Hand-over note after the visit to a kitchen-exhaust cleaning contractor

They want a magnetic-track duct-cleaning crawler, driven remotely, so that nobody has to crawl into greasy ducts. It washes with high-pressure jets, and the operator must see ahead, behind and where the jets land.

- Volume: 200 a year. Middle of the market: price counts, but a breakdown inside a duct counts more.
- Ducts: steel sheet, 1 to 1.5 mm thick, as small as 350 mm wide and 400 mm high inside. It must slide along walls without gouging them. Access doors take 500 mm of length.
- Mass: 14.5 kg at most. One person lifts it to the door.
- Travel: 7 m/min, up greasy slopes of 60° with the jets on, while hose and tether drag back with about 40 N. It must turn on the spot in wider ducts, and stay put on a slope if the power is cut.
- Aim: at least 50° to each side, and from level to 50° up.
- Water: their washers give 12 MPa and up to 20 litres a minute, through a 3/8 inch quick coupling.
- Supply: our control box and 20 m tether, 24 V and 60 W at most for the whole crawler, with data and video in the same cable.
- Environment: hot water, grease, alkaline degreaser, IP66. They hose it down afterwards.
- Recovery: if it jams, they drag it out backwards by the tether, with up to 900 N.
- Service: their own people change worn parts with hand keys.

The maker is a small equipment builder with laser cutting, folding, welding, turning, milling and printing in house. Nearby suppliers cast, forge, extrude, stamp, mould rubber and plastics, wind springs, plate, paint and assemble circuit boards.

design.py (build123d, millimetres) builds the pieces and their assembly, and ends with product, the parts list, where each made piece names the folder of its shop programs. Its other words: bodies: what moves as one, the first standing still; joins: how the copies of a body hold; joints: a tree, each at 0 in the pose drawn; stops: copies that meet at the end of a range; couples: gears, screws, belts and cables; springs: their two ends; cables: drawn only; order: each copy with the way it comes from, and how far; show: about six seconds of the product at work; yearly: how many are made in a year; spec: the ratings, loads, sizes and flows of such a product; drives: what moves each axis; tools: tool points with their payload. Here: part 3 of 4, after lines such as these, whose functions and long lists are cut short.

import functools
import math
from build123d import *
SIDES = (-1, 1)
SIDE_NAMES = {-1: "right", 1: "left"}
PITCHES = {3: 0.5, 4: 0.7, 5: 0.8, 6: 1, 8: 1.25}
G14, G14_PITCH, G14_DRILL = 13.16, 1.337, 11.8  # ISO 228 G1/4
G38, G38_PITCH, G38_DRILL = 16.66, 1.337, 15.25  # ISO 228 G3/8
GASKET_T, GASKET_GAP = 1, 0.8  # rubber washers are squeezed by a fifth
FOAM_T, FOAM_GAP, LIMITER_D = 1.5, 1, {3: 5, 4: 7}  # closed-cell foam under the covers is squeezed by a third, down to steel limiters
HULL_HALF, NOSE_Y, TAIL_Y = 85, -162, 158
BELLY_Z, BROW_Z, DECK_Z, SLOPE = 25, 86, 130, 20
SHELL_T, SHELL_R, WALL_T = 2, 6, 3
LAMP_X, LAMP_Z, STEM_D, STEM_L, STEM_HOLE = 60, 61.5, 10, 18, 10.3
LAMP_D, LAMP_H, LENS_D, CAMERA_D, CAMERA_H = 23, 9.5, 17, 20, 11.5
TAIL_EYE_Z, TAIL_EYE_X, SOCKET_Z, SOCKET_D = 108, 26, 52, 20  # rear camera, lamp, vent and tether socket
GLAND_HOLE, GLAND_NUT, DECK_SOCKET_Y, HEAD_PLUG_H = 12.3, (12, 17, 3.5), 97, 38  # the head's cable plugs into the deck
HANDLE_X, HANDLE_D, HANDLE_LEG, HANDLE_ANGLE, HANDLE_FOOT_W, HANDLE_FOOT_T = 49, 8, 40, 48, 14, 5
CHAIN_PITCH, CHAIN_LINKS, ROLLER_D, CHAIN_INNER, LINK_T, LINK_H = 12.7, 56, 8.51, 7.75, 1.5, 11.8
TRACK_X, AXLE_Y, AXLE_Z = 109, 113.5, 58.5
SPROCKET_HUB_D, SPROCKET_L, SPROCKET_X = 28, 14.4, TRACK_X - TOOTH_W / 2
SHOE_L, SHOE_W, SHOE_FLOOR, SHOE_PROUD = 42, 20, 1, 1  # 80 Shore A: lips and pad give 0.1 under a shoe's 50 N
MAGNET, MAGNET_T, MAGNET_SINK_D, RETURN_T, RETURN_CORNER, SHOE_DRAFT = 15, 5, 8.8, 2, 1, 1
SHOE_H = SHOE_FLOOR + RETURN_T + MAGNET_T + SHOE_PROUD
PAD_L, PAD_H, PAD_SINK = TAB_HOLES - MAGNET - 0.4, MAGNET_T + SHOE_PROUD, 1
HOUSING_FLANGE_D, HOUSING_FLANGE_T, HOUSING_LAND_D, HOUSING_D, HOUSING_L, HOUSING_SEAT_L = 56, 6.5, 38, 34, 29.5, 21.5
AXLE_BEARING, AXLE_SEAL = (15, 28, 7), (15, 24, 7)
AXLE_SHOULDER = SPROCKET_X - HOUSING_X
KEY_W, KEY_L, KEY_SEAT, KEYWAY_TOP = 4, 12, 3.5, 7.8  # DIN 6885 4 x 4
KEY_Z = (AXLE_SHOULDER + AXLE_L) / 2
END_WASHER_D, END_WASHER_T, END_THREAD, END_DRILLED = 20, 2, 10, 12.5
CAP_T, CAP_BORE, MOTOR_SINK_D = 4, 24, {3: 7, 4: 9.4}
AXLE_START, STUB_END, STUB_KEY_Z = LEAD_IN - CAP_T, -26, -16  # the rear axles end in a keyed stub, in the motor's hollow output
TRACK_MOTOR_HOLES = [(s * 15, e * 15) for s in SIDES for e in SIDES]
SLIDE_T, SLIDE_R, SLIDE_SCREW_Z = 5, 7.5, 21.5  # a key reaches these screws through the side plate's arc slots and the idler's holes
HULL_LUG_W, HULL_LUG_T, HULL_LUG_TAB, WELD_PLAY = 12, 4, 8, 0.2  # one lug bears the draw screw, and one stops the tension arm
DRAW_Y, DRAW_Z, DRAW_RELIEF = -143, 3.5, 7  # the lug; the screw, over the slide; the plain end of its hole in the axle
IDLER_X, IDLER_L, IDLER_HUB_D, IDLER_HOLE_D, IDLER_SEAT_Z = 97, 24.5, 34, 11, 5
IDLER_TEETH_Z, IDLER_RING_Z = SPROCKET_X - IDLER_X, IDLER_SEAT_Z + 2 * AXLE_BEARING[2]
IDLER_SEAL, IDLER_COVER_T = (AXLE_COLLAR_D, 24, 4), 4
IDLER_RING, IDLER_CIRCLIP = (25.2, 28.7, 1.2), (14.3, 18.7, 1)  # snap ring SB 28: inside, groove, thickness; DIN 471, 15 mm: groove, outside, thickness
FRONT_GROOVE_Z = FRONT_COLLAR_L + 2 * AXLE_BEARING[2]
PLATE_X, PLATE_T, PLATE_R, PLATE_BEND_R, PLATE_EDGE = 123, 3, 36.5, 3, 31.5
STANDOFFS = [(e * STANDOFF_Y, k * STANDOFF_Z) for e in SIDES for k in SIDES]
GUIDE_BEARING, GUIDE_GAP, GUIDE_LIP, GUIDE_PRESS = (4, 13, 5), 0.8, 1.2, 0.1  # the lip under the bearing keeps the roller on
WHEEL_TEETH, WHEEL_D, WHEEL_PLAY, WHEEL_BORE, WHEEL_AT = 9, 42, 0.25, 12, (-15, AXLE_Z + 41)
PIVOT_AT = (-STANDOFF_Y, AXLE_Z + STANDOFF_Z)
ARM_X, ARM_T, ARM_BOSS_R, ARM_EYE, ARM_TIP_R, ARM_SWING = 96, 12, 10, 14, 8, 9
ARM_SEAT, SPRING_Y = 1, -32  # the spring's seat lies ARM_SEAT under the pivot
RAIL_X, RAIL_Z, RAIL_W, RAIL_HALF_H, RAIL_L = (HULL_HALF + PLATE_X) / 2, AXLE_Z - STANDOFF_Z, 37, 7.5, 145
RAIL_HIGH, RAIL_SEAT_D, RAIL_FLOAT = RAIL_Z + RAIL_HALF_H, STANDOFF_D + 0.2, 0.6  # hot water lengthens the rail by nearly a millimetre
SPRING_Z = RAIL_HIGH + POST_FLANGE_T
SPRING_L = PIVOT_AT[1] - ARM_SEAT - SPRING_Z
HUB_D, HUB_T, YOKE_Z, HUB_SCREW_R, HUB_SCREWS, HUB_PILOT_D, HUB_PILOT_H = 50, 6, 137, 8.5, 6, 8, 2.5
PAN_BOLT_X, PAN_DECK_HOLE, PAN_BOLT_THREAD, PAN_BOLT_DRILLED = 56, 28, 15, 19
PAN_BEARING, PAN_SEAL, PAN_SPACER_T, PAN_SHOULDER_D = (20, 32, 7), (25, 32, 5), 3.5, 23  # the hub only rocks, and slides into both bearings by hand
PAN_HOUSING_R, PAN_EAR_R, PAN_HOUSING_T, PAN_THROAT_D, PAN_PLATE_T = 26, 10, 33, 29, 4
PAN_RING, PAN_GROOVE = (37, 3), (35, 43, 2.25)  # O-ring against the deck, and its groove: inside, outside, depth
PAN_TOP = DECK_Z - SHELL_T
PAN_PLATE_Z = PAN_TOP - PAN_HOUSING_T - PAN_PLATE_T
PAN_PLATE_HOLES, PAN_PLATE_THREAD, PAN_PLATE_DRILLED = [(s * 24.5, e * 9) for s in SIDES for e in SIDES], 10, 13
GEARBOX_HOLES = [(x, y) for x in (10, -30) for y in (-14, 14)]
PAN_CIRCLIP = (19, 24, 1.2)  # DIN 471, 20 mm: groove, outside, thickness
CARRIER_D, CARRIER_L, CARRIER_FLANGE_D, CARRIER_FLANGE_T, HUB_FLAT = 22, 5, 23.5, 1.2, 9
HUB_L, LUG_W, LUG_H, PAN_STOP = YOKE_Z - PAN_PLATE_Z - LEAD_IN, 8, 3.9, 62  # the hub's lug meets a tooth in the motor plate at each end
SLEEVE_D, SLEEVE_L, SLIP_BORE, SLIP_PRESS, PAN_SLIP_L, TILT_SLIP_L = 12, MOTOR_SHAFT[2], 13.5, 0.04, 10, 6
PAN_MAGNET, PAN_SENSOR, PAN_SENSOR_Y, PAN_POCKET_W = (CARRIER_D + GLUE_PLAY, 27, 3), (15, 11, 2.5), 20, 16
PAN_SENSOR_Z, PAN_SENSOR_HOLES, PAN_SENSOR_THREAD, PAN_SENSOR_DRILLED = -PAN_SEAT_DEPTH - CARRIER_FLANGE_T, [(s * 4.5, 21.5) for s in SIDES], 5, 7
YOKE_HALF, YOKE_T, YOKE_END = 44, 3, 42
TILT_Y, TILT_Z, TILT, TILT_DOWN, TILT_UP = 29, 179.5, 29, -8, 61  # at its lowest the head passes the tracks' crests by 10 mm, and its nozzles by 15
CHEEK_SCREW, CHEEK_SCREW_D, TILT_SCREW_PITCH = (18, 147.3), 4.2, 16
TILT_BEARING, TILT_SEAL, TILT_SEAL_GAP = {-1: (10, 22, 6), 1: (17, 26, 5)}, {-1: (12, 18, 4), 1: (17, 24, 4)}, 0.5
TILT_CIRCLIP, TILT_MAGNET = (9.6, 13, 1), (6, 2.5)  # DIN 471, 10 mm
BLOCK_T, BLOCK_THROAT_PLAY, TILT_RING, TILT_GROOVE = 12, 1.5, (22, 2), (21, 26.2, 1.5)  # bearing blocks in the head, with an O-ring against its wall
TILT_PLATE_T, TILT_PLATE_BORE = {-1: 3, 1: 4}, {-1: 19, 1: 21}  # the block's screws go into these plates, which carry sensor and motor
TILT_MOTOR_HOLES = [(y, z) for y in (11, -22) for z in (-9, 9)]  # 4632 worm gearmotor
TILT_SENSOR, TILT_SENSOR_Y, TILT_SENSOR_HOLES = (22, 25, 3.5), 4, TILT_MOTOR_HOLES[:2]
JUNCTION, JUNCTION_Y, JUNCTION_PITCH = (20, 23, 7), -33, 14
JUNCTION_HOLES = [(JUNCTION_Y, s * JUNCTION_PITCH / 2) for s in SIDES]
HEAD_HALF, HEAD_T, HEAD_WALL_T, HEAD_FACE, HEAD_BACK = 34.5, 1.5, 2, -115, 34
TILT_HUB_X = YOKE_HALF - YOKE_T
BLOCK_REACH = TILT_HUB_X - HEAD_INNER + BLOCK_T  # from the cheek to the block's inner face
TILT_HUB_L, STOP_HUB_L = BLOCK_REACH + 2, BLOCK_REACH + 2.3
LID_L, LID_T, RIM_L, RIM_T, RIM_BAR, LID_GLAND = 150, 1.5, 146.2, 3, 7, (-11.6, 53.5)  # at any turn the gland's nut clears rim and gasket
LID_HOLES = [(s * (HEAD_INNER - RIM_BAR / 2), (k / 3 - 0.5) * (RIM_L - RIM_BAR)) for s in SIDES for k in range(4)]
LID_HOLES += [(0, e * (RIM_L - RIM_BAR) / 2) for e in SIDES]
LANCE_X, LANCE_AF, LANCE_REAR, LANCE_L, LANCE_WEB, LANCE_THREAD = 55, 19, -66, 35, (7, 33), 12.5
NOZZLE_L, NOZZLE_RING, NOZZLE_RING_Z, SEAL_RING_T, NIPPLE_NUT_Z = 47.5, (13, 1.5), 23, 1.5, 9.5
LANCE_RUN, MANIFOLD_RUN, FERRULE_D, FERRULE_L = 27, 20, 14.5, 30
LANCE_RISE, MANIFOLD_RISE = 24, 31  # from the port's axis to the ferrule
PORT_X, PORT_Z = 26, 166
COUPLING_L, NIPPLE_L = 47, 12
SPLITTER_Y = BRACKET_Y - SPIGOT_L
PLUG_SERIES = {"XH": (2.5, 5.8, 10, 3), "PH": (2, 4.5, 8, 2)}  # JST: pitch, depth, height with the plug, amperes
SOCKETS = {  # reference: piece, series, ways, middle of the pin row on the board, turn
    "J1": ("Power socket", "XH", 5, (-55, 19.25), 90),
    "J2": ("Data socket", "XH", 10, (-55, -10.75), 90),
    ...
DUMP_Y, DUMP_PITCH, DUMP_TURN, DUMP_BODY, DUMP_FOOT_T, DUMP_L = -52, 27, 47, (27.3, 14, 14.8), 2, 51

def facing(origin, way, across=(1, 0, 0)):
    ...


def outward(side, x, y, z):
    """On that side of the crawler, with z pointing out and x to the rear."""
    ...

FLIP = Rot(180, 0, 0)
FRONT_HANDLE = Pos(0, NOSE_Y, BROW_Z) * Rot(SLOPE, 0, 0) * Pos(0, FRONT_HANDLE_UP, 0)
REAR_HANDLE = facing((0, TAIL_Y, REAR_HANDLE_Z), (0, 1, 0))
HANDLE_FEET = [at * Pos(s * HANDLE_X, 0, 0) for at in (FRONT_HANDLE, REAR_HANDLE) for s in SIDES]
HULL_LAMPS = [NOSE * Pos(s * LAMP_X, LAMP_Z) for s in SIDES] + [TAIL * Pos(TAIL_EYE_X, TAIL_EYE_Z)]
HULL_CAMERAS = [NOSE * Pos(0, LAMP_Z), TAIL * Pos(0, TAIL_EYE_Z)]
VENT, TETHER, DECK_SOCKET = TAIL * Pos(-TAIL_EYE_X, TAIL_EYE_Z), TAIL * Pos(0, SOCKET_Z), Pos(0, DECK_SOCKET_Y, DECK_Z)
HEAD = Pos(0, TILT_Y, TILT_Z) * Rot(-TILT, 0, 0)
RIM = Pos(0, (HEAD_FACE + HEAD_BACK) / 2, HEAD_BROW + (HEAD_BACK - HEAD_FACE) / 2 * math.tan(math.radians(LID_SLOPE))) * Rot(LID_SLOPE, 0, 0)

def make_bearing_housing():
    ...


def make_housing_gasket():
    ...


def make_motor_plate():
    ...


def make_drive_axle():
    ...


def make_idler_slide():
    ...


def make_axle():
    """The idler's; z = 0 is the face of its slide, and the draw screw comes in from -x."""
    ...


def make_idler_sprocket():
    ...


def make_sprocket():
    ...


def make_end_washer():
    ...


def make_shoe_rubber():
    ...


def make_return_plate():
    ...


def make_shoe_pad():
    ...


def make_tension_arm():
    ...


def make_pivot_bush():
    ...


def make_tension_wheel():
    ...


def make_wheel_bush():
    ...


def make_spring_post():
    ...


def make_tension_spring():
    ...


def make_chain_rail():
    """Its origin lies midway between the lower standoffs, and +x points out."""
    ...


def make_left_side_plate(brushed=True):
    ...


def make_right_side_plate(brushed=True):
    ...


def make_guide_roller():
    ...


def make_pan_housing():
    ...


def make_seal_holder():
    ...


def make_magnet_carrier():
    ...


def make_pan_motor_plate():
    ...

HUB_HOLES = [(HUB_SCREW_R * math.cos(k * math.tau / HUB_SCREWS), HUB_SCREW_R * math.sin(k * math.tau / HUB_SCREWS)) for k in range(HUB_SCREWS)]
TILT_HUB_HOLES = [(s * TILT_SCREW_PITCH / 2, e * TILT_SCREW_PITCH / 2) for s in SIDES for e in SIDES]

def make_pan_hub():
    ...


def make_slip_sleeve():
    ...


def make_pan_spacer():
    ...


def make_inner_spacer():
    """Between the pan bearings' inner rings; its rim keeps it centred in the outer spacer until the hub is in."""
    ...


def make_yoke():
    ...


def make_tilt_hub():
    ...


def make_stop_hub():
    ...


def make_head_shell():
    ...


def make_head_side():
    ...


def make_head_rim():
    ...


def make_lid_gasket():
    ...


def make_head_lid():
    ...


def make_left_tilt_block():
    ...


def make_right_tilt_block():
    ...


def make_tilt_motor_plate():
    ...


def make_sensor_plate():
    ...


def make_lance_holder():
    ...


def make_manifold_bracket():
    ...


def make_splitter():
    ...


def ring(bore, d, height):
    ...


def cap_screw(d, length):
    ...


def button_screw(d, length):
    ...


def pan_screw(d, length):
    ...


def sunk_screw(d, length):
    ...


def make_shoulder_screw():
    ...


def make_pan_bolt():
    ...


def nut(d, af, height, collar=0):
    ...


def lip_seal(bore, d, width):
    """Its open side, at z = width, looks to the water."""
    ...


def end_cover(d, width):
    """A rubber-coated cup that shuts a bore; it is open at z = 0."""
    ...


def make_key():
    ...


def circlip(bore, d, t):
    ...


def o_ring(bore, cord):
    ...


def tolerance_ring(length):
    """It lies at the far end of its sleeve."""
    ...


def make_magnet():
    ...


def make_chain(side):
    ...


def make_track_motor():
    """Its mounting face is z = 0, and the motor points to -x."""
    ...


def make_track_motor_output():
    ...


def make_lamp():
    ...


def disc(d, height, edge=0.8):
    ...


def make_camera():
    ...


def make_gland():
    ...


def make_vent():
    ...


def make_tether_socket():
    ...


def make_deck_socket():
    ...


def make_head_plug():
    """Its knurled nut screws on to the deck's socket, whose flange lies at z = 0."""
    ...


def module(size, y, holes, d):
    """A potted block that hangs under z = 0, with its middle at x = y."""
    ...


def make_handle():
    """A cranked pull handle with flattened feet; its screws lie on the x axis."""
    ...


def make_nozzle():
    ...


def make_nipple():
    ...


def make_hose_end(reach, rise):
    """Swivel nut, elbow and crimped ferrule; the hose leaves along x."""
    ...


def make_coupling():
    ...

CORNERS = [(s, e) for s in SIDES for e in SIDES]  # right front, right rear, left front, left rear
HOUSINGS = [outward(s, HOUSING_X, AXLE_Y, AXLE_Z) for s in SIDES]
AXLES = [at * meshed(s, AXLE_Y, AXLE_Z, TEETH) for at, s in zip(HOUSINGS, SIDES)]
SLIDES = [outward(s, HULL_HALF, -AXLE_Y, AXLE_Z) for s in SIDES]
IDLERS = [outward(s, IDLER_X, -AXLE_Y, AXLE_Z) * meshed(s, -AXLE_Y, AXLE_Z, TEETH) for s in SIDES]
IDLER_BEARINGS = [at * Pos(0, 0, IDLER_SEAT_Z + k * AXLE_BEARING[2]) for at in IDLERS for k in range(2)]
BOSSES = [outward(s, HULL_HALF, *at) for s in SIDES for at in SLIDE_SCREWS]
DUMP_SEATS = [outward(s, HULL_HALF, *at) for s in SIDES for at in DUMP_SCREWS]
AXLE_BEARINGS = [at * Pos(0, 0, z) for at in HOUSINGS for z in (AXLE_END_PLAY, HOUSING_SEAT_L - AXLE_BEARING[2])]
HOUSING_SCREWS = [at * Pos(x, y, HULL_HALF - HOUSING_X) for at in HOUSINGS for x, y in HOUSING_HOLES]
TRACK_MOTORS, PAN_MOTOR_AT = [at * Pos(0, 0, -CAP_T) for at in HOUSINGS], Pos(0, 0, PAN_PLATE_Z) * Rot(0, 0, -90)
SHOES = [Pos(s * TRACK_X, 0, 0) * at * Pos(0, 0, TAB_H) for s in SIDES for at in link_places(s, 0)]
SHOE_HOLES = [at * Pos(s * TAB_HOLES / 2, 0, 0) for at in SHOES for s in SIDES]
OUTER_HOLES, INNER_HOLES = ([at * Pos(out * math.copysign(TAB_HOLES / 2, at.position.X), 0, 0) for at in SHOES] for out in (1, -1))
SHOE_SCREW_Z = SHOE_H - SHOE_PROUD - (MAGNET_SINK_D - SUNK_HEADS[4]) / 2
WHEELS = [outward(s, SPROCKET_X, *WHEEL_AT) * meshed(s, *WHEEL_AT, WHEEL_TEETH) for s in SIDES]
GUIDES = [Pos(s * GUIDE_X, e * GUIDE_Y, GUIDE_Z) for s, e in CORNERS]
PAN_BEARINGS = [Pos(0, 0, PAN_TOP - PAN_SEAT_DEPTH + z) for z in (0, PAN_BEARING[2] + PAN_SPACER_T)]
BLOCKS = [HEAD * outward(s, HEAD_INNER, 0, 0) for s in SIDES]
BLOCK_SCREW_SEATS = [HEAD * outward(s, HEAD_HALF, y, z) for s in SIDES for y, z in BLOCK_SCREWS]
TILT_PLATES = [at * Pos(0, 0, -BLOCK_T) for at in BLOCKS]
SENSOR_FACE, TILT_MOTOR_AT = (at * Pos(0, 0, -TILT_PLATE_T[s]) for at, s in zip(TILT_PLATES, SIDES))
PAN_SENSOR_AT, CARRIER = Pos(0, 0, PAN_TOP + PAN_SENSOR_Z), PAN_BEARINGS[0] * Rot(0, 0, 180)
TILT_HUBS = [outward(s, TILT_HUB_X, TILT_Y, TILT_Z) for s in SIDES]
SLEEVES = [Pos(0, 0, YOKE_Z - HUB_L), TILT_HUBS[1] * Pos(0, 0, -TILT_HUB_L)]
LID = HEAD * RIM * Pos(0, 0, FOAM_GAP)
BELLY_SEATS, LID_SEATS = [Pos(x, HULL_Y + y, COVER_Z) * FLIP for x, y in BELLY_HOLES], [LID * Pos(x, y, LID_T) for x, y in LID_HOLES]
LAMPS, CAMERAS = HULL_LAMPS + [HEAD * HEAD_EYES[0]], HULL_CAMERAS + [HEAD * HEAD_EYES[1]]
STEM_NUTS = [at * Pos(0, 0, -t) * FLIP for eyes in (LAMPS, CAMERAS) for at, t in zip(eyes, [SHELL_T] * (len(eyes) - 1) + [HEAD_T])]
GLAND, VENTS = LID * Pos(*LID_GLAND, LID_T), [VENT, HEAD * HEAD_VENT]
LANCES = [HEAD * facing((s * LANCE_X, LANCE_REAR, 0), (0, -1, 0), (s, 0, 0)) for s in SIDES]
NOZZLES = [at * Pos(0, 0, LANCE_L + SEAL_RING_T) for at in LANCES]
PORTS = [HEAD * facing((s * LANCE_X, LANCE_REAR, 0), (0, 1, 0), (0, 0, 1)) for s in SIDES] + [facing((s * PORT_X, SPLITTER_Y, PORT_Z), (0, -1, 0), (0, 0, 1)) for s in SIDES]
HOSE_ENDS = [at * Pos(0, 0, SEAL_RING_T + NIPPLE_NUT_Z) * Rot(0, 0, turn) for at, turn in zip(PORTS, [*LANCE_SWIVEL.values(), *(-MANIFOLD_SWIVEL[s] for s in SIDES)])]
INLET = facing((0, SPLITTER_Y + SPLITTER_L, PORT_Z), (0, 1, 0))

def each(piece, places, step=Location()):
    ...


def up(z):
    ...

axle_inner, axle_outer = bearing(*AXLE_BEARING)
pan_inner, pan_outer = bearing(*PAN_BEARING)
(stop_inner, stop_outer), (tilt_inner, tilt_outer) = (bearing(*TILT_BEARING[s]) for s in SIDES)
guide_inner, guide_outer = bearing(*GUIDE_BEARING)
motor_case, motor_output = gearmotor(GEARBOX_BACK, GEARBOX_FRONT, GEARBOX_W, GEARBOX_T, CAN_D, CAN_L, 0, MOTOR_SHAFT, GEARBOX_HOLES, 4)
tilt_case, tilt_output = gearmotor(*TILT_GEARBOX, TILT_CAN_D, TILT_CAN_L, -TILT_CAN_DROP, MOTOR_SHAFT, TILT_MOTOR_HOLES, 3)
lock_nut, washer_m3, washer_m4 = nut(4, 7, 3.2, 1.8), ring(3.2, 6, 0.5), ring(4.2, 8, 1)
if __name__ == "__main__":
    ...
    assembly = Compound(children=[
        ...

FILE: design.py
        *each(nut(3, 5.5, 2.4, 1.6), DUMP_SEATS, up(-WALL_T - DUMP_FOOT_T) * FLIP * Rot(0, 0, -DUMP_TURN)),  # Resistor nut
        *each(make_handle(), [FRONT_HANDLE, REAR_HANDLE]),  # Handle
        *each(ring(5.3, 11, 1.5), HANDLE_FEET, up(HANDLE_FOOT_T)),  # Handle washer
        *each(pan_screw(5, 20), HANDLE_FEET, up(HANDLE_FOOT_T + 1.5)),  # Handle screw, thread sealant
        *each(ring(5, 10, 1.25), HANDLE_FEET, up(-SHELL_T) * FLIP),  # Handle seal
        *each(nut(5, 8, 4.7, 1.5), HANDLE_FEET, up(-SHELL_T - 1) * FLIP),  # Handle nut
        *each(ring(STEM_HOLE, 18, GASKET_T), LAMPS + CAMERAS),  # Stem gasket
        *each(make_lamp(), LAMPS, up(GASKET_GAP)),  # Lamp
        *each(disc(LENS_D, 3.2), LAMPS, up(GASKET_GAP + LAMP_H - 3)),  # Lamp LED
        *each(make_camera(), CAMERAS, up(GASKET_GAP)),  # Camera
        *each(disc(8, 2.4), CAMERAS, up(GASKET_GAP + CAMERA_H - 2)),  # Camera lens
        *each(nut(STEM_D, 16, 5), STEM_NUTS),  # Stem nut
        TETHER * ring(SOCKET_D + 0.3, 26, GASKET_T),  # Socket gasket-1
        TETHER * up(GASKET_GAP) * make_tether_socket(),  # Tether socket-1
        TETHER * up(-SHELL_T) * FLIP * nut(SOCKET_D, 24, 4),  # Socket nut-1
        *each(ring(GLAND_HOLE, 16, GASKET_T), [DECK_SOCKET, GLAND, *VENTS]),  # Gland gasket
        DECK_SOCKET * up(GASKET_GAP) * make_deck_socket(),  # Deck socket-1
        DECK_SOCKET * up(GASKET_GAP) * make_head_plug(),  # Head plug-1
        GLAND * up(GASKET_GAP) * make_gland(),  # Gland-1
        *each(make_vent(), VENTS, up(GASKET_GAP)),  # Vent
        *each(nut(*GLAND_NUT), [DECK_SOCKET * up(-SHELL_T), GLAND * up(-LID_T), VENTS[0] * up(-SHELL_T), VENTS[1] * up(-HEAD_T)], FLIP),  # Gland nut
        *each(make_bearing_housing(), HOUSINGS),  # Bearing housing
        *each(make_housing_gasket(), HOUSINGS, up(HOUSING_FLANGE_T)),  # Housing gasket
        *each(washer_m4, HOUSING_SCREWS),  # Housing washer
        *each(button_screw(4, 16), HOUSING_SCREWS, up(1)),  # Housing screw, thread lock
        *each(axle_inner, AXLE_BEARINGS),  # Axle bearing inner
        *each(axle_outer, AXLE_BEARINGS),  # Axle bearing outer
        *each(lip_seal(*AXLE_SEAL), HOUSINGS, up(HOUSING_L - AXLE_SEAL[2])),  # Axle seal
        *each(make_drive_axle(), AXLES),  # Drive axle
        *each(make_key(), [at * up(z) for z in (KEY_Z, STUB_KEY_Z) for at in AXLES], Pos(KEY_SEAT, 0, 0)),  # Key
        *each(make_sprocket(), AXLES, up(AXLE_SHOULDER)),  # Sprocket
        *each(make_end_washer(), AXLES, up(AXLE_SHOULDER + SPROCKET_L)),  # End washer
        *each(button_screw(4, 10), AXLES, up(AXLE_SHOULDER + SPROCKET_L + END_WASHER_T)),  # End screw, thread lock
        *each(make_idler_slide(), SLIDES),  # Idler slide
        *each(make_axle(), SLIDES, up(SLIDE_T)),  # Axle
        *each(ring(5.3, 10, 1), BOSSES, up(SLIDE_T)),  # Slide washer
        *each(cap_screw(5, 12), BOSSES, up(SLIDE_T + 1)),  # Slide screw, thread lock
        *each(cap_screw(4, 30), [facing((s * (HULL_HALF + SLIDE_T + DRAW_Z), DRAW_Y - HULL_LUG_T / 2, AXLE_Z), (0, -1, 0)) for s in SIDES]),  # Draw screw
        *each(make_idler_sprocket(), IDLERS),  # Idler sprocket
        *each(axle_inner, IDLER_BEARINGS),  # Idler bearing inner
        *each(axle_outer, IDLER_BEARINGS),  # Idler bearing outer
        *each(lip_seal(*IDLER_SEAL), IDLERS, up(IDLER_SEAL[2]) * FLIP),  # Idler seal
        *each(circlip(*IDLER_RING), IDLERS, up(IDLER_RING_Z)),  # Idler snap ring
        *each(circlip(*IDLER_CIRCLIP), SLIDES, up(SLIDE_T + FRONT_GROOVE_Z)),  # Idler circlip
        *each(end_cover(AXLE_BEARING[1], IDLER_COVER_T), IDLERS, up(IDLER_L - IDLER_COVER_T)),  # Idler cover
        *each(make_motor_plate(), TRACK_MOTORS),  # Motor plate
        *each(make_track_motor(), TRACK_MOTORS),  # Track motor
        *each(make_track_motor_output(), AXLES, up(-CAP_T)),  # Track motor output
        *each(sunk_screw(4, 10), [at * Pos(*h, CAP_T) for at in TRACK_MOTORS for h in TRACK_MOTOR_HOLES] + [PAN_MOTOR_AT * Pos(*h, PAN_PLATE_T) for h in GEARBOX_HOLES], up(-0.2)),  # Motor screw, thread lock
        Pos(-TRACK_X, 0, 0) * make_chain(-1),  # Right chain-1
        Pos(TRACK_X, 0, 0) * make_chain(1),  # Left chain-1
        *each(make_shoe_rubber(), SHOES),  # Shoe rubber
        *each(make_return_plate(), SHOES, up(SHOE_FLOOR)),  # Return plate
        *each(make_shoe_pad(), SHOES, up(SHOE_FLOOR + RETURN_T)),  # Shoe pad
        *each(sunk_screw(3, 8), SHOES, up(SHOE_H - PAD_SINK)),  # Pad screw
        *each(make_magnet(), SHOE_HOLES[0::2], up(SHOE_FLOOR + RETURN_T)),  # North magnet
        *each(make_magnet(), SHOE_HOLES[1::2], up(SHOE_FLOOR + RETURN_T)),  # South magnet
        *each(sunk_screw(4, 16), OUTER_HOLES, up(SHOE_SCREW_Z)),  # Shoe screw
        *each(lock_nut, OUTER_HOLES, up(-LINK_T) * FLIP * Rot(0, 0, 30)),  # Shoe nut
        *each(sunk_screw(4, 12), INNER_HOLES, up(SHOE_SCREW_Z)),  # Short shoe screw
        *each(nut(4, 7, 2), INNER_HOLES, up(-LINK_T) * FLIP),  # Thin shoe nut, thread lock
        *each(make_chain_rail(), [Pos(s * RAIL_X, 0, RAIL_Z) * Rot(0, 0, 90 - 90 * s) for s in SIDES]),  # Chain rail
        *each(make_spring_post(), [Pos(s * ARM_X, SPRING_Y, RAIL_HIGH) for s in SIDES]),  # Spring post
        *each(make_tension_spring(), [Pos(s * ARM_X, SPRING_Y, SPRING_Z) for s in SIDES]),  # Tension spring
        *each(make_tension_arm(), [outward(1, s * ARM_X, *PIVOT_AT) for s in SIDES]),  # Tension arm
        *each(make_pivot_bush(), [outward(s, ARM_X - ARM_T / 2, *PIVOT_AT) for s in SIDES]),  # Pivot bush
        *each(make_tension_wheel(), WHEELS),  # Tension wheel
        *each(make_wheel_bush(), WHEELS),  # Wheel bush
        *each(make_shoulder_screw(), [outward(s, ARM_X + ARM_T / 2, *WHEEL_AT) for s in SIDES]),  # Wheel screw
        Pos(-PLATE_X, 0, AXLE_Z) * make_right_side_plate(),  # Right side plate-1
        Pos(PLATE_X, 0, AXLE_Z) * make_left_side_plate(),  # Left side plate-1
        *each(cap_screw(4, 12), [outward(s, PLATE_X + PLATE_T, y, AXLE_Z + z) for s in SIDES for y, z in STANDOFFS]),  # Plate screw, thread lock
        *each(make_guide_roller(), GUIDES),  # Guide roller
        *each(guide_inner, GUIDES, up(GUIDE_LIP)),  # Guide bearing inner
        *each(guide_outer, GUIDES, up(GUIDE_LIP)),  # Guide bearing outer
        *each(ring(4.3, 7, GUIDE_GAP + GUIDE_LIP), GUIDES, up(-GUIDE_GAP)),  # Guide spacer
        *each(button_screw(4, 16), GUIDES, up(GUIDE_LIP + GUIDE_BEARING[2])),  # Guide screw
        *each(lock_nut, GUIDES, up(-GUIDE_GAP - PLATE_T) * FLIP),  # Guide nut
        up(PAN_TOP) * make_pan_housing(),  # Pan housing-1
        up(PAN_TOP) * make_seal_holder(),  # Seal holder-1
        up(PAN_TOP - PAN_GROOVE[2] + PAN_RING[1] / 2) * o_ring(*PAN_RING),  # Pan O-ring-1
        PAN_SENSOR_AT * Rot(0, 0, 90) * module((PAN_SENSOR[1], PAN_SENSOR[0], PAN_SENSOR[2]), PAN_SENSOR_Y, [(y, x) for x, y in PAN_SENSOR_HOLES], 3.2),  # Pan sensor-1
        *each(pan_screw(3, 6), [PAN_SENSOR_AT * Pos(*h, -PAN_SENSOR[2]) for h in PAN_SENSOR_HOLES], FLIP),  # Pan sensor screw, thread lock
        *each(ring(8.2, 14, 1), [Pos(s * PAN_BOLT_X, 0, DECK_Z) for s in SIDES]),  # Pan washer
        *each(make_pan_bolt(), [Pos(s * PAN_BOLT_X, 0, DECK_Z + 1) for s in SIDES]),  # Pan bolt, thread lock
        *each(pan_inner, PAN_BEARINGS),  # Pan bearing inner
        *each(pan_outer, PAN_BEARINGS),  # Pan bearing outer
        PAN_BEARINGS[0] * up(PAN_BEARING[2]) * make_pan_spacer(),  # Pan spacer-1
        PAN_BEARINGS[0] * up(PAN_BEARING[2]) * make_inner_spacer(),  # Inner spacer-1
        up(PAN_TOP - PAN_SEAL[2]) * lip_seal(*PAN_SEAL),  # Pan seal-1
        up(YOKE_Z) * make_pan_hub(),  # Pan hub-1
        SLEEVES[0] * tolerance_ring(PAN_SLIP_L),  # Tolerance ring-1
        SLEEVES[1] * tolerance_ring(TILT_SLIP_L),  # Tilt tolerance ring-1
        *each(make_slip_sleeve(), SLEEVES),  # Slip sleeve
        CARRIER * make_magnet_carrier(),  # Magnet carrier-1
        CARRIER * up(-CARRIER_L - PAN_CIRCLIP[2]) * circlip(*PAN_CIRCLIP),  # Circlip-1
        PAN_SENSOR_AT * up(-PAN_MAGNET[2]) * ring(*PAN_MAGNET),  # Pan magnet-1
        up(PAN_PLATE_Z) * make_pan_motor_plate(),  # Pan motor plate-1
        *each(cap_screw(4, 12), [Pos(x, y, PAN_PLATE_Z) for x, y in PAN_PLATE_HOLES], FLIP),  # Pan plate screw, thread lock
        PAN_MOTOR_AT * motor_case,  # Pan motor-1
        up(PAN_PLATE_Z) * motor_output,  # Pan motor output-1
        Location() * make_yoke(),  # Yoke-1
        *each(cap_screw(4, 8), [Pos(x, y, YOKE_Z + YOKE_T) for x, y in HUB_HOLES] + [at * Pos(x, y, YOKE_T) for at in TILT_HUBS for x, y in TILT_HUB_HOLES]),  # Yoke screw, thread lock
        *each(button_screw(4, 8), [outward(s, YOKE_HALF, *CHEEK_SCREW) for s in SIDES]),  # Cheek screw
        *each(lock_nut, [outward(s, TILT_HUB_X, *CHEEK_SCREW) for s in SIDES], FLIP),  # Cheek nut
        TILT_HUBS[1] * make_tilt_hub(),  # Tilt hub-1
        TILT_HUBS[0] * make_stop_hub(),  # Stop hub-1
        TILT_HUBS[0] * up(-BLOCK_REACH - TILT_CIRCLIP[2]) * circlip(*TILT_CIRCLIP),  # Tilt circlip-1
        TILT_HUBS[0] * up(-STOP_HUB_L) * disc(*TILT_MAGNET, 0.2),  # Tilt magnet-1
        HEAD * make_head_shell(),  # Head shell-1
        *each(make_head_side(), [HEAD * Pos(s * (HEAD_HALF - HEAD_WALL_T / 2), 0, 0) for s in SIDES]),  # Head side
        HEAD * RIM * up(-RIM_T) * make_head_rim(),  # Head rim-1
        LID * up(-FOAM_T) * make_lid_gasket(),  # Lid gasket-1
        LID * make_head_lid(),  # Head lid-1
        *each(ring(3.2, LIMITER_D[3], FOAM_GAP), LID_SEATS, up(-LID_T - FOAM_GAP)),  # Lid limiter
        *each(washer_m3, LID_SEATS),  # Lid washer
        *each(button_screw(3, 6), LID_SEATS, up(0.5)),  # Lid screw, thread lock

        BLOCKS[0] * make_right_tilt_block(),  # Right tilt block-1
        BLOCKS[1] * make_left_tilt_block(),  # Left tilt block-1
        *each(o_ring(*TILT_RING), BLOCKS, up(TILT_RING[1] / 2 - TILT_GROOVE[2])),  # Tilt O-ring
        *each(washer_m4, BLOCK_SCREW_SEATS),  # Block washer
        *each(cap_screw(4, 18), BLOCK_SCREW_SEATS, up(1)),  # Block screw, thread lock
        TILT_PLATES[0] * stop_inner,  # Stop bearing inner-1
        TILT_PLATES[0] * stop_outer,  # Stop bearing outer-1
        TILT_PLATES[0] * up(TILT_BEARING[-1][2] + TILT_SEAL_GAP) * lip_seal(*TILT_SEAL[-1]),  # Stop seal-1
        TILT_PLATES[1] * tilt_inner,  # Tilt bearing inner-1
        TILT_PLATES[1] * tilt_outer,  # Tilt bearing outer-1
        TILT_PLATES[1] * up(TILT_BEARING[1][2] + TILT_SEAL_GAP) * lip_seal(*TILT_SEAL[1]),  # Tilt seal-1
        TILT_PLATES[1] * make_tilt_motor_plate(),  # Tilt motor plate-1
        TILT_MOTOR_AT * tilt_case,  # Tilt motor-1
        TILT_HUBS[1] * up(-BLOCK_REACH - TILT_PLATE_T[1]) * tilt_output,  # Tilt motor output-1
        *each(sunk_screw(3, 8), [TILT_PLATES[1] * Pos(h) for h in TILT_MOTOR_HOLES], up(-0.14)),  # Tilt motor screw, thread lock
        TILT_PLATES[0] * make_sensor_plate(),  # Sensor plate-1
        SENSOR_FACE * module(TILT_SENSOR, TILT_SENSOR_Y, TILT_SENSOR_HOLES, 3),  # Tilt sensor-1
        SENSOR_FACE * module(JUNCTION, JUNCTION_Y, JUNCTION_HOLES, 3),  # Head junction-1
        *each(sunk_screw(3, 6), [TILT_PLATES[0] * Pos(h) for h in TILT_SENSOR_HOLES + JUNCTION_HOLES], up(-0.14)),  # Sensor plate screw, thread lock
        *each(make_lance_holder(), LANCES),  # Lance holder
        *each(make_nozzle(), NOZZLES),  # Nozzle
        *each(o_ring(*NOZZLE_RING), NOZZLES, up(NOZZLE_RING_Z + NOZZLE_RING[1] / 2)),  # Nozzle ring
        *each(ring(13.3, 18.5, SEAL_RING_T), PORTS + [at * up(LANCE_L) for at in LANCES]),  # Seal ring
        *each(make_nipple(), PORTS, up(SEAL_RING_T) * Rot(0, 0, 30)),  # Nipple
        *each(make_hose_end(LANCE_RUN, LANCE_RISE), HOSE_ENDS[:2]),  # Hose end
        *each(make_hose_end(MANIFOLD_RUN, MANIFOLD_RISE), HOSE_ENDS[2:]),  # Long hose end
        Location() * make_manifold_bracket(),  # Manifold bracket-1
        Pos(0, SPLITTER_Y, PORT_Z) * make_splitter(),  # Splitter-1
        INLET * ring(16.8, 21, SEAL_RING_T),  # Inlet ring-1
        INLET * up(SEAL_RING_T) * make_coupling(),  # Water coupling-1
    ])


# ---------------------------------------------------------------- the product

def copies(name, *numbers):
    return [f"{name}-{n}" for n in numbers]


def run(name, count, first=1):
    return copies(name, *range(first, first + count))


def made(name, material, finish):
    return {name: {"folder": name.lower().replace(" ", "_"), "material": material, "finish": finish}}


def thread(male, d, pitch, start, end, at=(0, 0)):
    return {"male": male, "d": d, "pitch": pitch, "from": [*at, start], "to": [*at, end]}


def tapped(d, depth, holes):
    return [thread(False, d, PITCHES[d], 0, -depth, at) for at in holes]


def bought(what, finish="stainless steel", **more):
    return {"bought": what, "finish": finish, **more}


def point(at, x=0, y=0, z=0):
    return [round(v, 2) for v in (at * Pos(x, y, z)).position]


def way(at, x=0, y=0, z=1):
    return [round(v, 5) for v in (at * Pos(x, y, z)).position - at.position]


def put(pieces, direction=None, travel=30, **more):
    step = {"put": [pieces] if isinstance(pieces, str) else pieces, **more}
    return {**step, "from": list(direction), "travel": travel} if direction else step


def group(name, steps, direction=None, travel=30, **more):
    return [{"group": name, "steps": steps}, put("@" + name, direction, travel, **more)]


def back(direction):
    return [-v for v in direction]


def by(direction, length):
    return [round(v * length, 3) for v in direction]


SHEET, BAR, ALLOY, NBR = "stainless steel 304", "stainless steel 303", "aluminium 6061-T6", "rubber NBR"
STEEL, BLACK, RUBBER = "stainless steel", "black paint", "black rubber"
UP, DOWN, FORE, AFT = (0, 0, 1), (0, 0, -1), (0, -1, 0), (0, 1, 0)
AHEAD, LID_UP = way(HEAD, 0, -1, 0), way(LID)
# 4.7 N m an ampere at 70 %. A climb with jets and hose asks 4.8 N m, a turn on wet steel 6.8 and on dry steel 9.4.
TRACK_MOTOR = ("DC right-angle planetary gear motor, size 42, 24 V 1.7 A, 200:1, 34 rpm idling, 8 N m at 28 rpm, hollow keyed output 12 mm, "
               "with power-off brake 0.05 N m, Hall encoder and suppression capacitors")
PAN_MOTOR = "DC worm gear motor 5840, 24 V 8 W, 670:1, 6.5 rpm idling, 4 N m at 5 rpm, self-locking, with suppression capacitors"
TILT_MOTOR = "DC worm gear motor 4632, 24 V 5 W, 1000:1, 6.5 rpm idling, 2 N m at 5 rpm, 8 mm shaft, self-locking, with suppression capacitors"
LAMP, CAMERA = "bolt-in LED lamp 23 mm, 12 V 1.5 W, IP67", "bolt-in video camera 20 mm, 12 V 0.6 W, balanced output for a twisted pair, IP68"
NOZZLE = "adjustable high-pressure nozzle G1/4, 1.2 mm orifice, 200 bar"
STEM_THREAD = [thread(True, STEM_D, 1, 0, -STEM_L)]
SHOES_A_SIDE = CHAIN_LINKS // 2

PIECES = {
    **{k: v for name in ("Hull shell", "Hull side", "Belly frame", "Belly cover", "Board tray", "Idler slide", "Motor plate", "End washer", "Left side plate", "Right side plate",
                         "Pan motor plate", "Yoke", "Head shell", "Head side", "Head rim", "Head lid", "Manifold bracket", "Standoff", "Lance holder",
                         "Tilt motor plate", "Sensor plate", "Splitter", "Axle", "Slide boss", "Hull lug") for k, v in made(name, SHEET, STEEL).items()},
    **{k: v for name in ("Drive axle", "Sprocket", "Idler sprocket", "Tension wheel", "Spring post", "Pan hub", "Pan spacer", "Inner spacer", "Seal holder",
                         "Magnet carrier", "Tilt hub", "Stop hub", "Left tilt block", "Right tilt block") for k, v in made(name, BAR, STEEL).items()},
    **{k: v for name in ("Bearing housing", "Tension arm") for k, v in made(name, ALLOY, BLACK).items()},  # epoxy powder, against the alkaline degreaser
    **made("Pan housing", ALLOY, "aluminium"),  # it lies dry, behind the seal holder
    **{k: v for name in ("Housing gasket", "Shoe rubber") for k, v in made(name, NBR, RUBBER).items()},
    **{k: v for name in ("Belly gasket", "Lid gasket") for k, v in made(name, "foam", RUBBER).items()},  # closed-cell NBR
    **made("Slip sleeve", "steel C45", "blackened steel"),
    **made("Return plate", "steel DC01", "nickel"),
    **made("Shoe pad", NBR, "#8d97a3 rubber"),
    **made("Guide roller", "acetal (POM)", "white plastic"),
    **made("Pivot bush", "acetal (POM)", "black plastic"),
    **made("Wheel bush", "phosphor bronze", "bronze"),
    **made("Chain rail", "acetal (POM)", "black plastic"),
    **made("Tension spring", SHEET, STEEL),
    **made("Controller board", "FR4", "green"),
    "Belly limiter": bought("spacer ring 4.3 x 7 x 1", material=SHEET),
    "Belly washer": bought("copper sealing washer 4 x 8 x 1", "copper", material="copper"),
    "Belly screw, thread lock": bought("ISO7380 M4x8"),
    "Board post": bought("STANDOFF M3x10"),
    "Board screw": bought("ISO7045 M3x6"),
    **{piece: bought(f"keyed JST {series} header with plug, {ways} ways, {PLUG_SERIES[series][3]} A ({ref})", "white plastic", material="PA6", grams=1)
       for ref, (piece, series, ways, _, _) in SOCKETS.items()},
    "Dump resistor": bought("aluminium-housed wirewound resistor HS25, 68 ohm 25 W, on thermal paste", "aluminium", material=ALLOY, grams=16),
    "Resistor washer": bought("copper sealing washer 3 x 6 x 0.5, tinned", "nickel", material="copper"),
    "Resistor screw, thread sealant": bought("ISO7380 M3x12"),
    "Resistor nut": bought("ISO10511 M3"),
    "Handle": bought("cast cranked pull handle, 8 mm grip, 98 mm centres", "chrome", material=SHEET),
    **{f"{name} gasket": bought(f"flat rubber sealing washer {size} x 1, NBR", RUBBER, material=NBR)
       for name, size in (("Stem", "10.3 x 18"), ("Gland", "12.3 x 16"), ("Socket", "20.3 x 26"))},
    "Handle seal": bought("bonded seal M5, 10 x 1, self-centring", RUBBER, material=NBR),
    "Handle washer": bought("copper sealing washer 5 x 11 x 1.5", "copper", material="copper"),
    "Handle screw, thread sealant": bought("ISO7045 M5x20"),
    "Handle nut": bought("ISO7040 M5"),
    "Lamp": bought(LAMP, BLACK, material=ALLOY, grams=14, threads=STEM_THREAD),
    "Lamp LED": bought(LAMP, "#e9efb4 plastic", material="PC", grams=1),
    "Camera": bought(CAMERA, BLACK, material=ALLOY, grams=14, threads=STEM_THREAD),
    "Camera lens": bought(CAMERA, "#15302b plastic", material="glass", grams=1),
    "Stem nut": bought("ISO4035 M10x1"),
    "Tether socket": bought("circular panel socket 20 mm, 12 pins, 24 V 5 A, IP68", "black plastic", material="PA6", grams=18, threads=[thread(True, SOCKET_D, 1, 0, -11)]),
    "Socket nut": bought("panel nut M20 x 1", "black plastic", material="PA6", threads=[thread(False, SOCKET_D, 1, 0, 4)]),
    "Vent": bought("membrane vent plug M12 x 1.5, IP68", "black plastic", material="PA6", threads=[thread(True, 12, 1.5, 0, -10)]),
    "Gland": bought("GLAND M12", "black plastic"),
    "Gland nut": bought("gland lock nut M12 x 1.5", "nickel", material="brass CW617N", threads=[thread(False, 12, 1.5, 0, GLAND_NUT[2])]),
    "Deck socket": bought("keyed M12 panel socket, 12 pins, 30 V 1.5 A, IP67", "nickel", material="brass CW617N", grams=16, threads=[thread(True, 12, 1.5, 0, -10), thread(True, 12, 1, 3.5, 13)]),
    "Head plug": bought("keyed M12 plug moulded on the head's cable, 12 pins, 30 V 1.5 A, IP67", "black plastic", material="PA6", grams=14, threads=[thread(False, 12, 1, 5, 13)]),
    "Housing washer": bought("copper sealing washer 4 x 8 x 1", "copper", material="copper"),
    "Housing screw, thread lock": bought("ISO7380 M4x16"),
    "Axle bearing inner": bought("BEARING 6902"),
    "Axle bearing outer": bought("BEARING 6902"),
    "Axle seal": bought("shaft lip seal 15 x 24 x 7, FKM", RUBBER, material="rubber FKM"),
    "Key": bought("parallel key DIN 6885 A 4 x 4 x 12", material=SHEET),
    "End screw, thread lock": bought("ISO7380 M4x10"),
    "Slide washer": bought("ISO7089 M5"),
    "Slide screw, thread lock": bought("ISO4762 M5x12"),
    "Draw screw": bought("ISO4762 M4x30"),
    "Idler bearing inner": bought("BEARING 6902"),
    "Idler bearing outer": bought("BEARING 6902"),
    "Idler seal": bought("shaft lip seal 18 x 24 x 4, FKM", RUBBER, material="rubber FKM"),
    "Idler snap ring": bought("snap ring for a bore, SB 28 x 1.2", material="stainless spring steel 301"),
    "Idler circlip": bought("circlip DIN 471 15 x 1", material="stainless spring steel 301"),
    "Idler cover": bought("rubber-coated end cover 28 x 4, NBR", RUBBER, material=NBR),
    "Track motor": bought(TRACK_MOTOR, "zinc steel", grams=640, threads=tapped(4, 8, TRACK_MOTOR_HOLES)),
    "Track motor output": bought(TRACK_MOTOR, "steel", grams=42),
    "Motor screw, thread lock": bought("ISO10642 M4x10"),
    **{f"{name.title()} chain": bought(f"roller chain ISO 606 08B-1 with K1 tabs on the outer links and pins extended on one side, {CHAIN_LINKS} links with a connecting link, {name} loop",
                                       "#55585c paint", material=SHEET, grams=665) for name in SIDE_NAMES.values()},
    "Pad screw": bought("countersunk hexagon socket screw ISO 10642 M3 x 8, thread lock", material=SHEET, threads=[thread(True, 3, 0.5, -1.86, -8)]),
    # One of each on a return plate closes the magnetic circuit through the duct: about 50 N a shoe on 1 mm sheet. With a stronger grade the tracks stall in a turn.
    **{f"{pole} magnet": bought(f"neodymium magnet N30 15 x 15 x 5, countersunk {MAGNET_SINK_D} at its {pole.lower()} pole, nickel and epoxy coated", "nickel", grams=7) for pole in ("North", "South")},
    **{name: bought(f"countersunk hexagon socket screw ISO 10642 M4 x {length}", material=SHEET, threads=[thread(True, 4, 0.7, -2.48, -length)]) for name, length in (("Shoe screw", 16), ("Short shoe screw", 12))},
    "Shoe nut": bought("ISO10511 M4"),
    "Thin shoe nut, thread lock": bought("ISO4035 M4"),  # on the hull's side, where it passes under the rail's lip
    "Wheel screw": bought("shoulder screw ISO 7379 8 x 12, M6, thread lock", material=SHEET, threads=[thread(True, 6, 1, 0, -11)]),
    "Plate screw, thread lock": bought("ISO4762 M4x12"),
    "Guide bearing inner": bought("BEARING 624"),
    "Guide bearing outer": bought("BEARING 624"),
    "Guide spacer": bought("spacer ring 4.3 x 7 x 2", material=SHEET),
    "Guide screw": bought("ISO7380 M4x16"),
    "Guide nut": bought("ISO10511 M4"),
    "Pan washer": bought("copper sealing washer 8 x 14 x 1", "nickel", material="copper"),
    "Pan bolt, thread lock": bought("ISO4017 M8x16"),
    "Pan bearing inner": bought("BEARING 6804"),
    "Pan bearing outer": bought("BEARING 6804"),
    "Pan seal": bought("shaft lip seal 25 x 32 x 5, FKM", RUBBER, material="rubber FKM"),
    "Pan O-ring": bought("ORING 37x3", RUBBER, material=NBR),
    "Circlip": bought("circlip DIN 471 20 x 1.2", material="stainless spring steel 301"),
    "Pan magnet": bought("ring magnet 22 x 27 x 3, magnetised across", "nickel", grams=4.5),
    "Pan sensor": bought("absolute magnetic angle sensor for the side of a shaft, 5 V, 12 bits, potted", "black plastic", material="PA6", grams=2),
    "Pan sensor screw, thread lock": bought("ISO7045 M3x6"),
    **{name: bought(f"tolerance ring 12 x 13.5 x {length}, as a torque limiter of {torque} N m", material="stainless spring steel 301")
       for name, length, torque in (("Tolerance ring", PAN_SLIP_L, 6.5), ("Tilt tolerance ring", TILT_SLIP_L, 3.5))},
    "Pan plate screw, thread lock": bought("ISO4762 M4x12"),
    "Pan motor": bought(PAN_MOTOR, "zinc steel", grams=350, threads=tapped(4, 8, GEARBOX_HOLES)),
    "Pan motor output": bought(PAN_MOTOR, "steel", grams=17),
    "Yoke screw, thread lock": bought("ISO4762 M4x8"),
    "Cheek screw": bought("ISO7380 M4x8"),
    "Cheek nut": bought("ISO10511 M4"),
    "Tilt circlip": bought("circlip DIN 471 10 x 1", material="stainless spring steel 301"),
    "Tilt magnet": bought("MAGNET 6x2.5", "nickel"),  # magnetised across
    "Tilt O-ring": bought("ORING 22x2", RUBBER, material=NBR),
    "Lid limiter": bought("spacer ring 3.2 x 5 x 1", material=SHEET),
    "Lid washer": bought("copper sealing washer 3 x 6 x 0.5, tinned", "nickel", material="copper"),
    "Lid screw, thread lock": bought("ISO7380 M3x6"),
    "Block washer": bought("copper sealing washer 4 x 8 x 1, tinned", "nickel", material="copper"),
    "Block screw, thread lock": bought("ISO4762 M4x18"),
    "Stop bearing inner": bought("BEARING 6900"),
    "Stop bearing outer": bought("BEARING 6900"),
    "Stop seal": bought("shaft lip seal 12 x 18 x 4, FKM", RUBBER, material="rubber FKM"),
    "Tilt bearing inner": bought("BEARING 6803"),
    "Tilt bearing outer": bought("BEARING 6803"),
    "Tilt seal": bought("shaft lip seal 17 x 24 x 4, FKM", RUBBER, material="rubber FKM"),
    "Tilt motor": bought(TILT_MOTOR, "zinc steel", grams=160, threads=tapped(3, 8, TILT_MOTOR_HOLES)),
    "Tilt motor output": bought(TILT_MOTOR, "steel", grams=12),
    "Tilt motor screw, thread lock": bought("ISO10642 M3x8"),
    "Tilt sensor": bought("absolute magnetic angle sensor for the end of a shaft, 5 V, 12 bits, potted", "black plastic", material="PA6", grams=3, threads=tapped(3, TILT_SENSOR[2], TILT_SENSOR_HOLES)),
    "Head junction": bought("keyed plug-in terminal block, 9 ways, 24 V 3 A", "green plastic", material="PA6", grams=8, threads=tapped(3, JUNCTION[2], JUNCTION_HOLES)),
    "Sensor plate screw, thread lock": bought("ISO10642 M3x6"),
    "Nozzle": bought(NOZZLE, material=SHEET, threads=[thread(True, G14, G14_PITCH, 0, -11)]),
    "Nozzle ring": bought(NOZZLE, RUBBER, material=NBR),
    "Seal ring": bought("copper sealing ring G1/4", "copper", material="copper"),
    "Nipple": bought("hexagon nipple G1/4 to M14 x 1.5, 200 bar", material=SHEET, threads=[thread(True, G14, G14_PITCH, 0, -NIPPLE_L), thread(True, 14, 1.5, 8, 18)]),
    **{name: bought(f"crimped 90 degree hose end for DN5 thermoplastic hose, {drop} drop, with swivel nut M14 x 1.5, 200 bar", material=SHEET, threads=[thread(False, 14, 1.5, 0, 8.5)])
       for name, drop in (("Hose end", "short"), ("Long hose end", "long"))},
    "Inlet ring": bought("copper sealing ring G3/8", "copper", material="copper"),
    "Water coupling": bought("pressure-washer quick coupling 3/8 inch, G3/8 male, 250 bar", "brass", material="brass CW617N", threads=[thread(True, G38, G38_PITCH, 0, -11)]),
}

BODIES, JOINTS, COUPLES, JOINS, SPRINGS, STOPS = {"hull": []}, [], [], [], [], []


def hinge(name, on, members, at, axis, **more):
    BODIES[name] = members
    JOINTS.append({"name": name, "type": "hinge", "on": on, "moves": name, "at": list(at), "axis": list(axis), **more})


for n, (s, e) in enumerate(CORNERS, 1):
    hinge(f"{SIDE_NAMES[s]} {'rear' if e > 0 else 'front'} roller", "hull", [f"Guide roller-{n}", f"Guide bearing outer-{n}"], point(GUIDES[n - 1]), UP)
    JOINS.append([f"Guide bearing outer-{n}", f"Guide roller-{n}", "press"])

for n, s in enumerate(SIDES, 1):
    side, chain = SIDE_NAMES[s], f"{SIDE_NAMES[s].title()} chain-1"
    inner_rings, outer_rings = run("Axle bearing inner", 2, 2 * n - 1), run("Idler bearing outer", 2, 2 * n - 1)
    driven = [f"{piece}-{n}" for piece in ("Drive axle", "Key", "Sprocket", "End washer", "End screw, thread lock", "Track motor output")]
    hinge(f"{side} track", "hull", [*driven, f"Key-{n + 2}", *inner_rings], (s * TRACK_X, AXLE_Y, AXLE_Z), (1, 0, 0))
    JOINS += [[inner, f"Drive axle-{n}", "press"] for inner in inner_rings] + [[f"Axle seal-{n}", f"Bearing housing-{n}", "press"]]
    # The idler's slide is set with a key when the chain has worn, and is clamped in work: it stays with the hull
    hinge(f"{side} front sprocket", "hull", [*(f"Idler {piece}-{n}" for piece in ("sprocket", "seal", "snap ring", "cover")), *outer_rings], (s * TRACK_X, -AXLE_Y, AXLE_Z), (1, 0, 0))
    JOINS += [[other, f"Idler sprocket-{n}", "press"] for other in (*outer_rings, f"Idler seal-{n}", f"Idler cover-{n}")]
    JOINS += [[f"Idler snap ring-{n}", f"Idler sprocket-{n}", "snap"], [f"Idler circlip-{n}", f"Axle-{n}", "snap"], [f"Axle-{n}", f"Idler slide-{n}", "weld"]]
    # The arm rises until its wheel has the chain taut, and gives way down to the spring's post.
    hinge(f"{side} tensioner", "hull", [f"Tension arm-{n}", f"Pivot bush-{n}", f"Wheel screw-{n}"], (s * ARM_X, *PIVOT_AT), (1, 0, 0), range=[-ARM_SWING, 0])
    hinge(f"{side} tension wheel", f"{side} tensioner", [f"Tension wheel-{n}", f"Wheel bush-{n}"], (s * TRACK_X, *WHEEL_AT), (1, 0, 0))
    COUPLES += [{"follows": f"{side} front sprocket", "drive": f"{side} track", "between": [f"Idler sprocket-{n}", f"Sprocket-{n}"], "belt": chain},
                {"follows": f"{side} tension wheel", "drive": f"{side} track", "between": [f"Tension wheel-{n}", f"Sprocket-{n}"], "belt": chain}]
    SPRINGS.append({"copy": f"Tension spring-{n}", "from": ["hull", [s * ARM_X, SPRING_Y, SPRING_Z]], "to": [f"{side} tensioner", [s * ARM_X, SPRING_Y, SPRING_Z + SPRING_L]]})
    STOPS.append({"joint": f"{side} tensioner", "at": -ARM_SWING, "between": [f"Tension arm-{n}", f"Spring post-{n}"]})
    JOINS += [[f"Pivot bush-{n}", f"Tension arm-{n}", "press"], [f"Wheel bush-{n}", f"Tension wheel-{n}", "press"], [f"Spring post-{n}", f"Chain rail-{n}", "press"]]
    # All welds are tight TIG seams. Standoffs, lugs and bosses are welded from inside, and the idler's axle from behind its slide.
    JOINS += [[f"Hull side-{n}", other, "weld"] for other in ["Hull shell-1", "Belly frame-1", "Board tray-1", *run("Standoff", 4, 4 * n - 3), *run("Hull lug", 2, 2 * n - 1), *run("Slide boss", 2, 2 * n - 1)]]
    JOINS += [[f"Head side-{n}", other, "weld"] for other in ("Head shell-1", "Head rim-1", f"Lance holder-{n}")]

JOINS += [["Belly frame-1", "Hull shell-1", "weld"], ["Manifold bracket-1", "Hull shell-1", "weld"], ["Splitter-1", "Manifold bracket-1", "weld"], ["Head rim-1", "Head shell-1", "weld"]]
JOINS += [["Pan seal-1", "Seal holder-1", "press"], ["Circlip-1", "Pan hub-1", "snap"], ["Pan magnet-1", "Magnet carrier-1", "glue"]]
JOINS += [["Stop seal-1", "Right tilt block-1", "press"], ["Tilt seal-1", "Left tilt block-1", "press"], ["Tilt circlip-1", "Stop hub-1", "snap"], ["Tilt magnet-1", "Stop hub-1", "glue"]]
JOINS += [["Tolerance ring-1", other, "press"] for other in ("Pan hub-1", "Slip sleeve-1")] + [["Tilt tolerance ring-1", other, "press"] for other in ("Tilt hub-1", "Slip sleeve-2")]
JOINS += [[f"Shoe rubber-{k}", f"Return plate-{k}", "overmould"] for k in range(1, len(SHOES) + 1)]
JOINS += [[post, "Board tray-1", "press"] for post in run("Board post", 4)]
JOINS += [[f"{piece}-1", "Controller board-1", "solder"] for piece, *_ in SOCKETS.values()]

# Both tolerance rings hold in work and slip only in a strike, so each moves as one with its joint
hinge("pan", "hull", [*(f"{piece}-1" for piece in ("Pan hub", "Inner spacer", "Tolerance ring", "Circlip", "Magnet carrier", "Pan magnet", "Pan motor output", "Yoke", "Tilt hub",
                                                   "Tilt tolerance ring", "Tilt motor output", "Tilt bearing inner", "Stop hub", "Stop bearing inner", "Tilt circlip", "Tilt magnet")),
                      *(copy for piece in ("Pan bearing inner", "Slip sleeve", "Cheek screw", "Cheek nut") for copy in run(piece, 2)), *run("Yoke screw, thread lock", 14)],
      (0, 0, YOKE_Z), UP, range=[-PAN_STOP, PAN_STOP])
hinge("tilt", "pan", [*(f"{piece}-1" for piece in ("Head shell", "Head rim", "Lid gasket", "Head lid", "Gland", "Left tilt block", "Tilt bearing outer", "Tilt seal", "Tilt motor plate", "Tilt motor",
                                                   "Right tilt block", "Stop bearing outer", "Stop seal", "Sensor plate", "Tilt sensor", "Head junction")),
                      "Vent-2", *copies("Gland nut", 2, 4), *copies("Gland gasket", 2, 4), *copies("Stem gasket", 4, 7),
                      "Lamp-4", "Lamp LED-4", "Camera-3", "Camera lens-3", *copies("Stem nut", 4, 7), *copies("Seal ring", 1, 2, 5, 6),
                      *(copy for piece in ("Lid limiter", "Lid washer", "Lid screw, thread lock") for copy in run(piece, len(LID_HOLES))),
                      *(copy for piece in ("Block washer", "Block screw, thread lock") for copy in run(piece, len(BLOCK_SCREW_SEATS))),
                      *(copy for piece in ("Tilt motor screw, thread lock", "Sensor plate screw, thread lock") for copy in run(piece, 4)),
                      *(copy for piece in ("Head side", "Tilt O-ring", "Lance holder", "Nozzle", "Nozzle ring", "Nipple", "Hose end") for copy in run(piece, 2))],
      (0, TILT_Y, TILT_Z), (-1, 0, 0), range=[TILT_DOWN - TILT, TILT_UP - TILT])
# The controller knows both angles from the sensors, and halts a degree short of these stops.
STOPS += [{"joint": "pan", "at": s * PAN_STOP, "between": ["Pan hub-1", "Pan motor plate-1"]} for s in SIDES]
STOPS += [{"joint": "tilt", "at": angle - TILT, "between": [f"Block screw, thread lock-{n}", "Stop hub-1"]} for angle, n in ((TILT_DOWN, 3), (TILT_UP, 4))]


def stem_steps(piece, lens, n, at, stem, *way_out):
    unit = [put(f"{piece}-{n}"), put(f"{lens}-{n}", way(at), 10), put(f"Stem gasket-{stem}", back(way(at)), 22)]
    return [*group(f"{piece.lower()} {n}", unit, way(at), 25), put(f"Stem nut-{stem}", path=[by(way(at), -STEM_L), *way_out])]


def hull_steps():
    steps = [put("Hull shell-1"), *group("manifold", [put("Manifold bracket-1"), put("Splitter-1", AFT, 10)], UP)]
    for n, s in enumerate(SIDES, 1):
        side = [put(f"Hull side-{n}"), put(run("Standoff", 4, 4 * n - 3) + run("Hull lug", 2, 2 * n - 1), (s, 0, 0), 10), put(run("Slide boss", 2, 2 * n - 1), (-s, 0, 0), 10)]
        steps += group(f"hull side {n}", side, (s, 0, 0))
    steps += group("tray", [put("Board tray-1"), put(run("Board post", 4), UP, 15)], path=[by(AFT, 4), by(DOWN, 80)]) + [put("Belly frame-1", DOWN)]
    for n, s in enumerate(SIDES, 1):
        steps += [put(f"Dump resistor-{n}", path=[[-s * 15, 0, 0], by(DOWN, 70)]), *(put(run(piece, 2, 2 * n - 1), (s, 0, 0), 15) for piece in ("Resistor washer", "Resistor screw, thread sealant"))]
        steps.append(put(run("Resistor nut", 2, 2 * n - 1), (-s, 0, 0), 15))
    for n, at in enumerate((FRONT_HANDLE, REAR_HANDLE), 1):
        steps += [put(f"Handle-{n}", way(at), 10), *(put(run(piece, 2, 2 * n - 1), way(at), 18) for piece in ("Handle washer", "Handle screw, thread sealant"))]
        steps += [put(run(piece, 2, 2 * n - 1), path=[by(way(at), -18), by(DOWN, 90)]) for piece in ("Handle seal", "Handle nut")]
    for n, at in enumerate(HULL_LAMPS, 1):
        steps += stem_steps("Lamp", "Lamp LED", n, at, n)
    for n, at in enumerate(HULL_CAMERAS, 1):
        steps += stem_steps("Camera", "Camera lens", n, at, len(LAMPS) + n)
    steps += [put(["Socket gasket-1", "Gland gasket-3"], AFT), put(["Tether socket-1", "Vent-1"], AFT), put(["Socket nut-1", "Gland nut-3"], FORE, 20)]
    return steps + [put("Gland gasket-1", UP), put("Deck socket-1", UP), put("Gland nut-1", DOWN)]


def bearing_step(name, n, direction):
    return put([f"{name} bearing inner-{n}", f"{name} bearing outer-{n}"], direction)


def pan_steps():
    """Nothing is pressed in the hull. To change the seal, circlip and carrier come off, the hub lifts out and the housing is unbolted."""
    holder = group("seal holder", [put("Seal holder-1"), put("Pan seal-1", UP), put("Pan O-ring-1", UP)], UP)
    housing = [put("Pan housing-1"), bearing_step("Pan", 1, UP), put("Pan spacer-1", UP), put("Inner spacer-1", UP), bearing_step("Pan", 2, UP), *holder,
               put("Pan sensor-1", DOWN), put(run("Pan sensor screw, thread lock", 2), DOWN)]
    hub = [put("Pan hub-1"), put("Tolerance ring-1", DOWN), put("Slip sleeve-1", DOWN)]
    return [*group("pan housing", housing, DOWN, 110), put(run("Pan washer", 2), UP), put(run("Pan bolt, thread lock", 2), UP), *group("pan hub", hub, UP, 52),
            *group("pan magnet", [put("Magnet carrier-1"), put("Pan magnet-1", DOWN)], DOWN), put("Circlip-1", DOWN)]


def pan_motor_steps():
    """It goes in ahead of the track motors, and is slid back between them."""
    motor = [put(["Pan motor-1", "Pan motor output-1"]), put("Pan motor plate-1", UP), put(run("Motor screw, thread lock", 4, 9), UP)]
    return [*group("pan motor", motor, path=[by(DOWN, 18), by(FORE, 40), by(DOWN, 70)]), put(run("Pan plate screw, thread lock", 4), DOWN)]


def axle_steps(n, s):
    out, inward = (s, 0, 0), (-s, 0, 0)
    shaft = [put(f"Drive axle-{n}"), bearing_step("Axle", 2 * n - 1, inward), bearing_step("Axle", 2 * n, out), put(f"Key-{n + 2}", way(AXLES[n - 1], 1, 0, 0), 10)]
    steps = [put(f"Bearing housing-{n}"), *group(f"axle {n}", shaft, inward, 50), put(f"Axle seal-{n}", out), put(f"Housing gasket-{n}", out, 45)]
    steps = group(f"cartridge {n}", steps, path=[[-s * 52, 0, 0], [0, 0, -70]])
    motor = [put([f"Track motor-{n}", f"Track motor output-{n}"]), put(f"Motor plate-{n}", out), put(run("Motor screw, thread lock", 4, 4 * n - 3), out)]
    steps += group(f"track motor {n}", motor, path=[by(inward, 1 - STUB_END), by(DOWN, 70)])
    return steps + [put(run("Housing washer", 4, 4 * n - 3), out), put(run("Housing screw, thread lock", 4, 4 * n - 3), out)]


def idler_steps(n, s):
    """The bearings are pressed into the idler by their outer rings, and slide on to the axle."""
    out = (s, 0, 0)
    steps = group(f"slide {n}", [put(f"Idler slide-{n}"), put(f"Axle-{n}", out)], out)
    steps += [*(put(run(piece, 2, 2 * n - 1), out) for piece in ("Slide washer", "Slide screw, thread lock")), put(f"Draw screw-{n}", FORE, 35)]
    idler = [put(f"Idler sprocket-{n}"), *(bearing_step("Idler", k, out) for k in (2 * n - 1, 2 * n)), put(f"Idler snap ring-{n}", out), put(f"Idler seal-{n}", back(out))]
    return steps + group(f"idler {n}", idler, out) + [put(f"Idler circlip-{n}", out), put(f"Idler cover-{n}", out)]


def chain_steps(n, side):
    """The shoes are screwed to the chain while it lies open on the bench."""
    steps = [put(f"{side} chain-1")]
    for k in range((n - 1) * SHOES_A_SIDE + 1, n * SHOES_A_SIDE + 1):
        off = way(SHOES[k - 1])
        steps += group(f"shoe {k}", [put(f"Return plate-{k}"), put(f"Shoe rubber-{k}", in_place="poured")], off, 12)
        steps += [put(f"Shoe pad-{k}", off, 12), put(f"Pad screw-{k}", off, 12), put([f"North magnet-{k}", f"South magnet-{k}"], off, 12)]
        steps += [put([f"Shoe screw-{k}", f"Short shoe screw-{k}"], off, 18), put([f"Shoe nut-{k}", f"Thin shoe nut, thread lock-{k}"], back(off), 20)]
    return steps
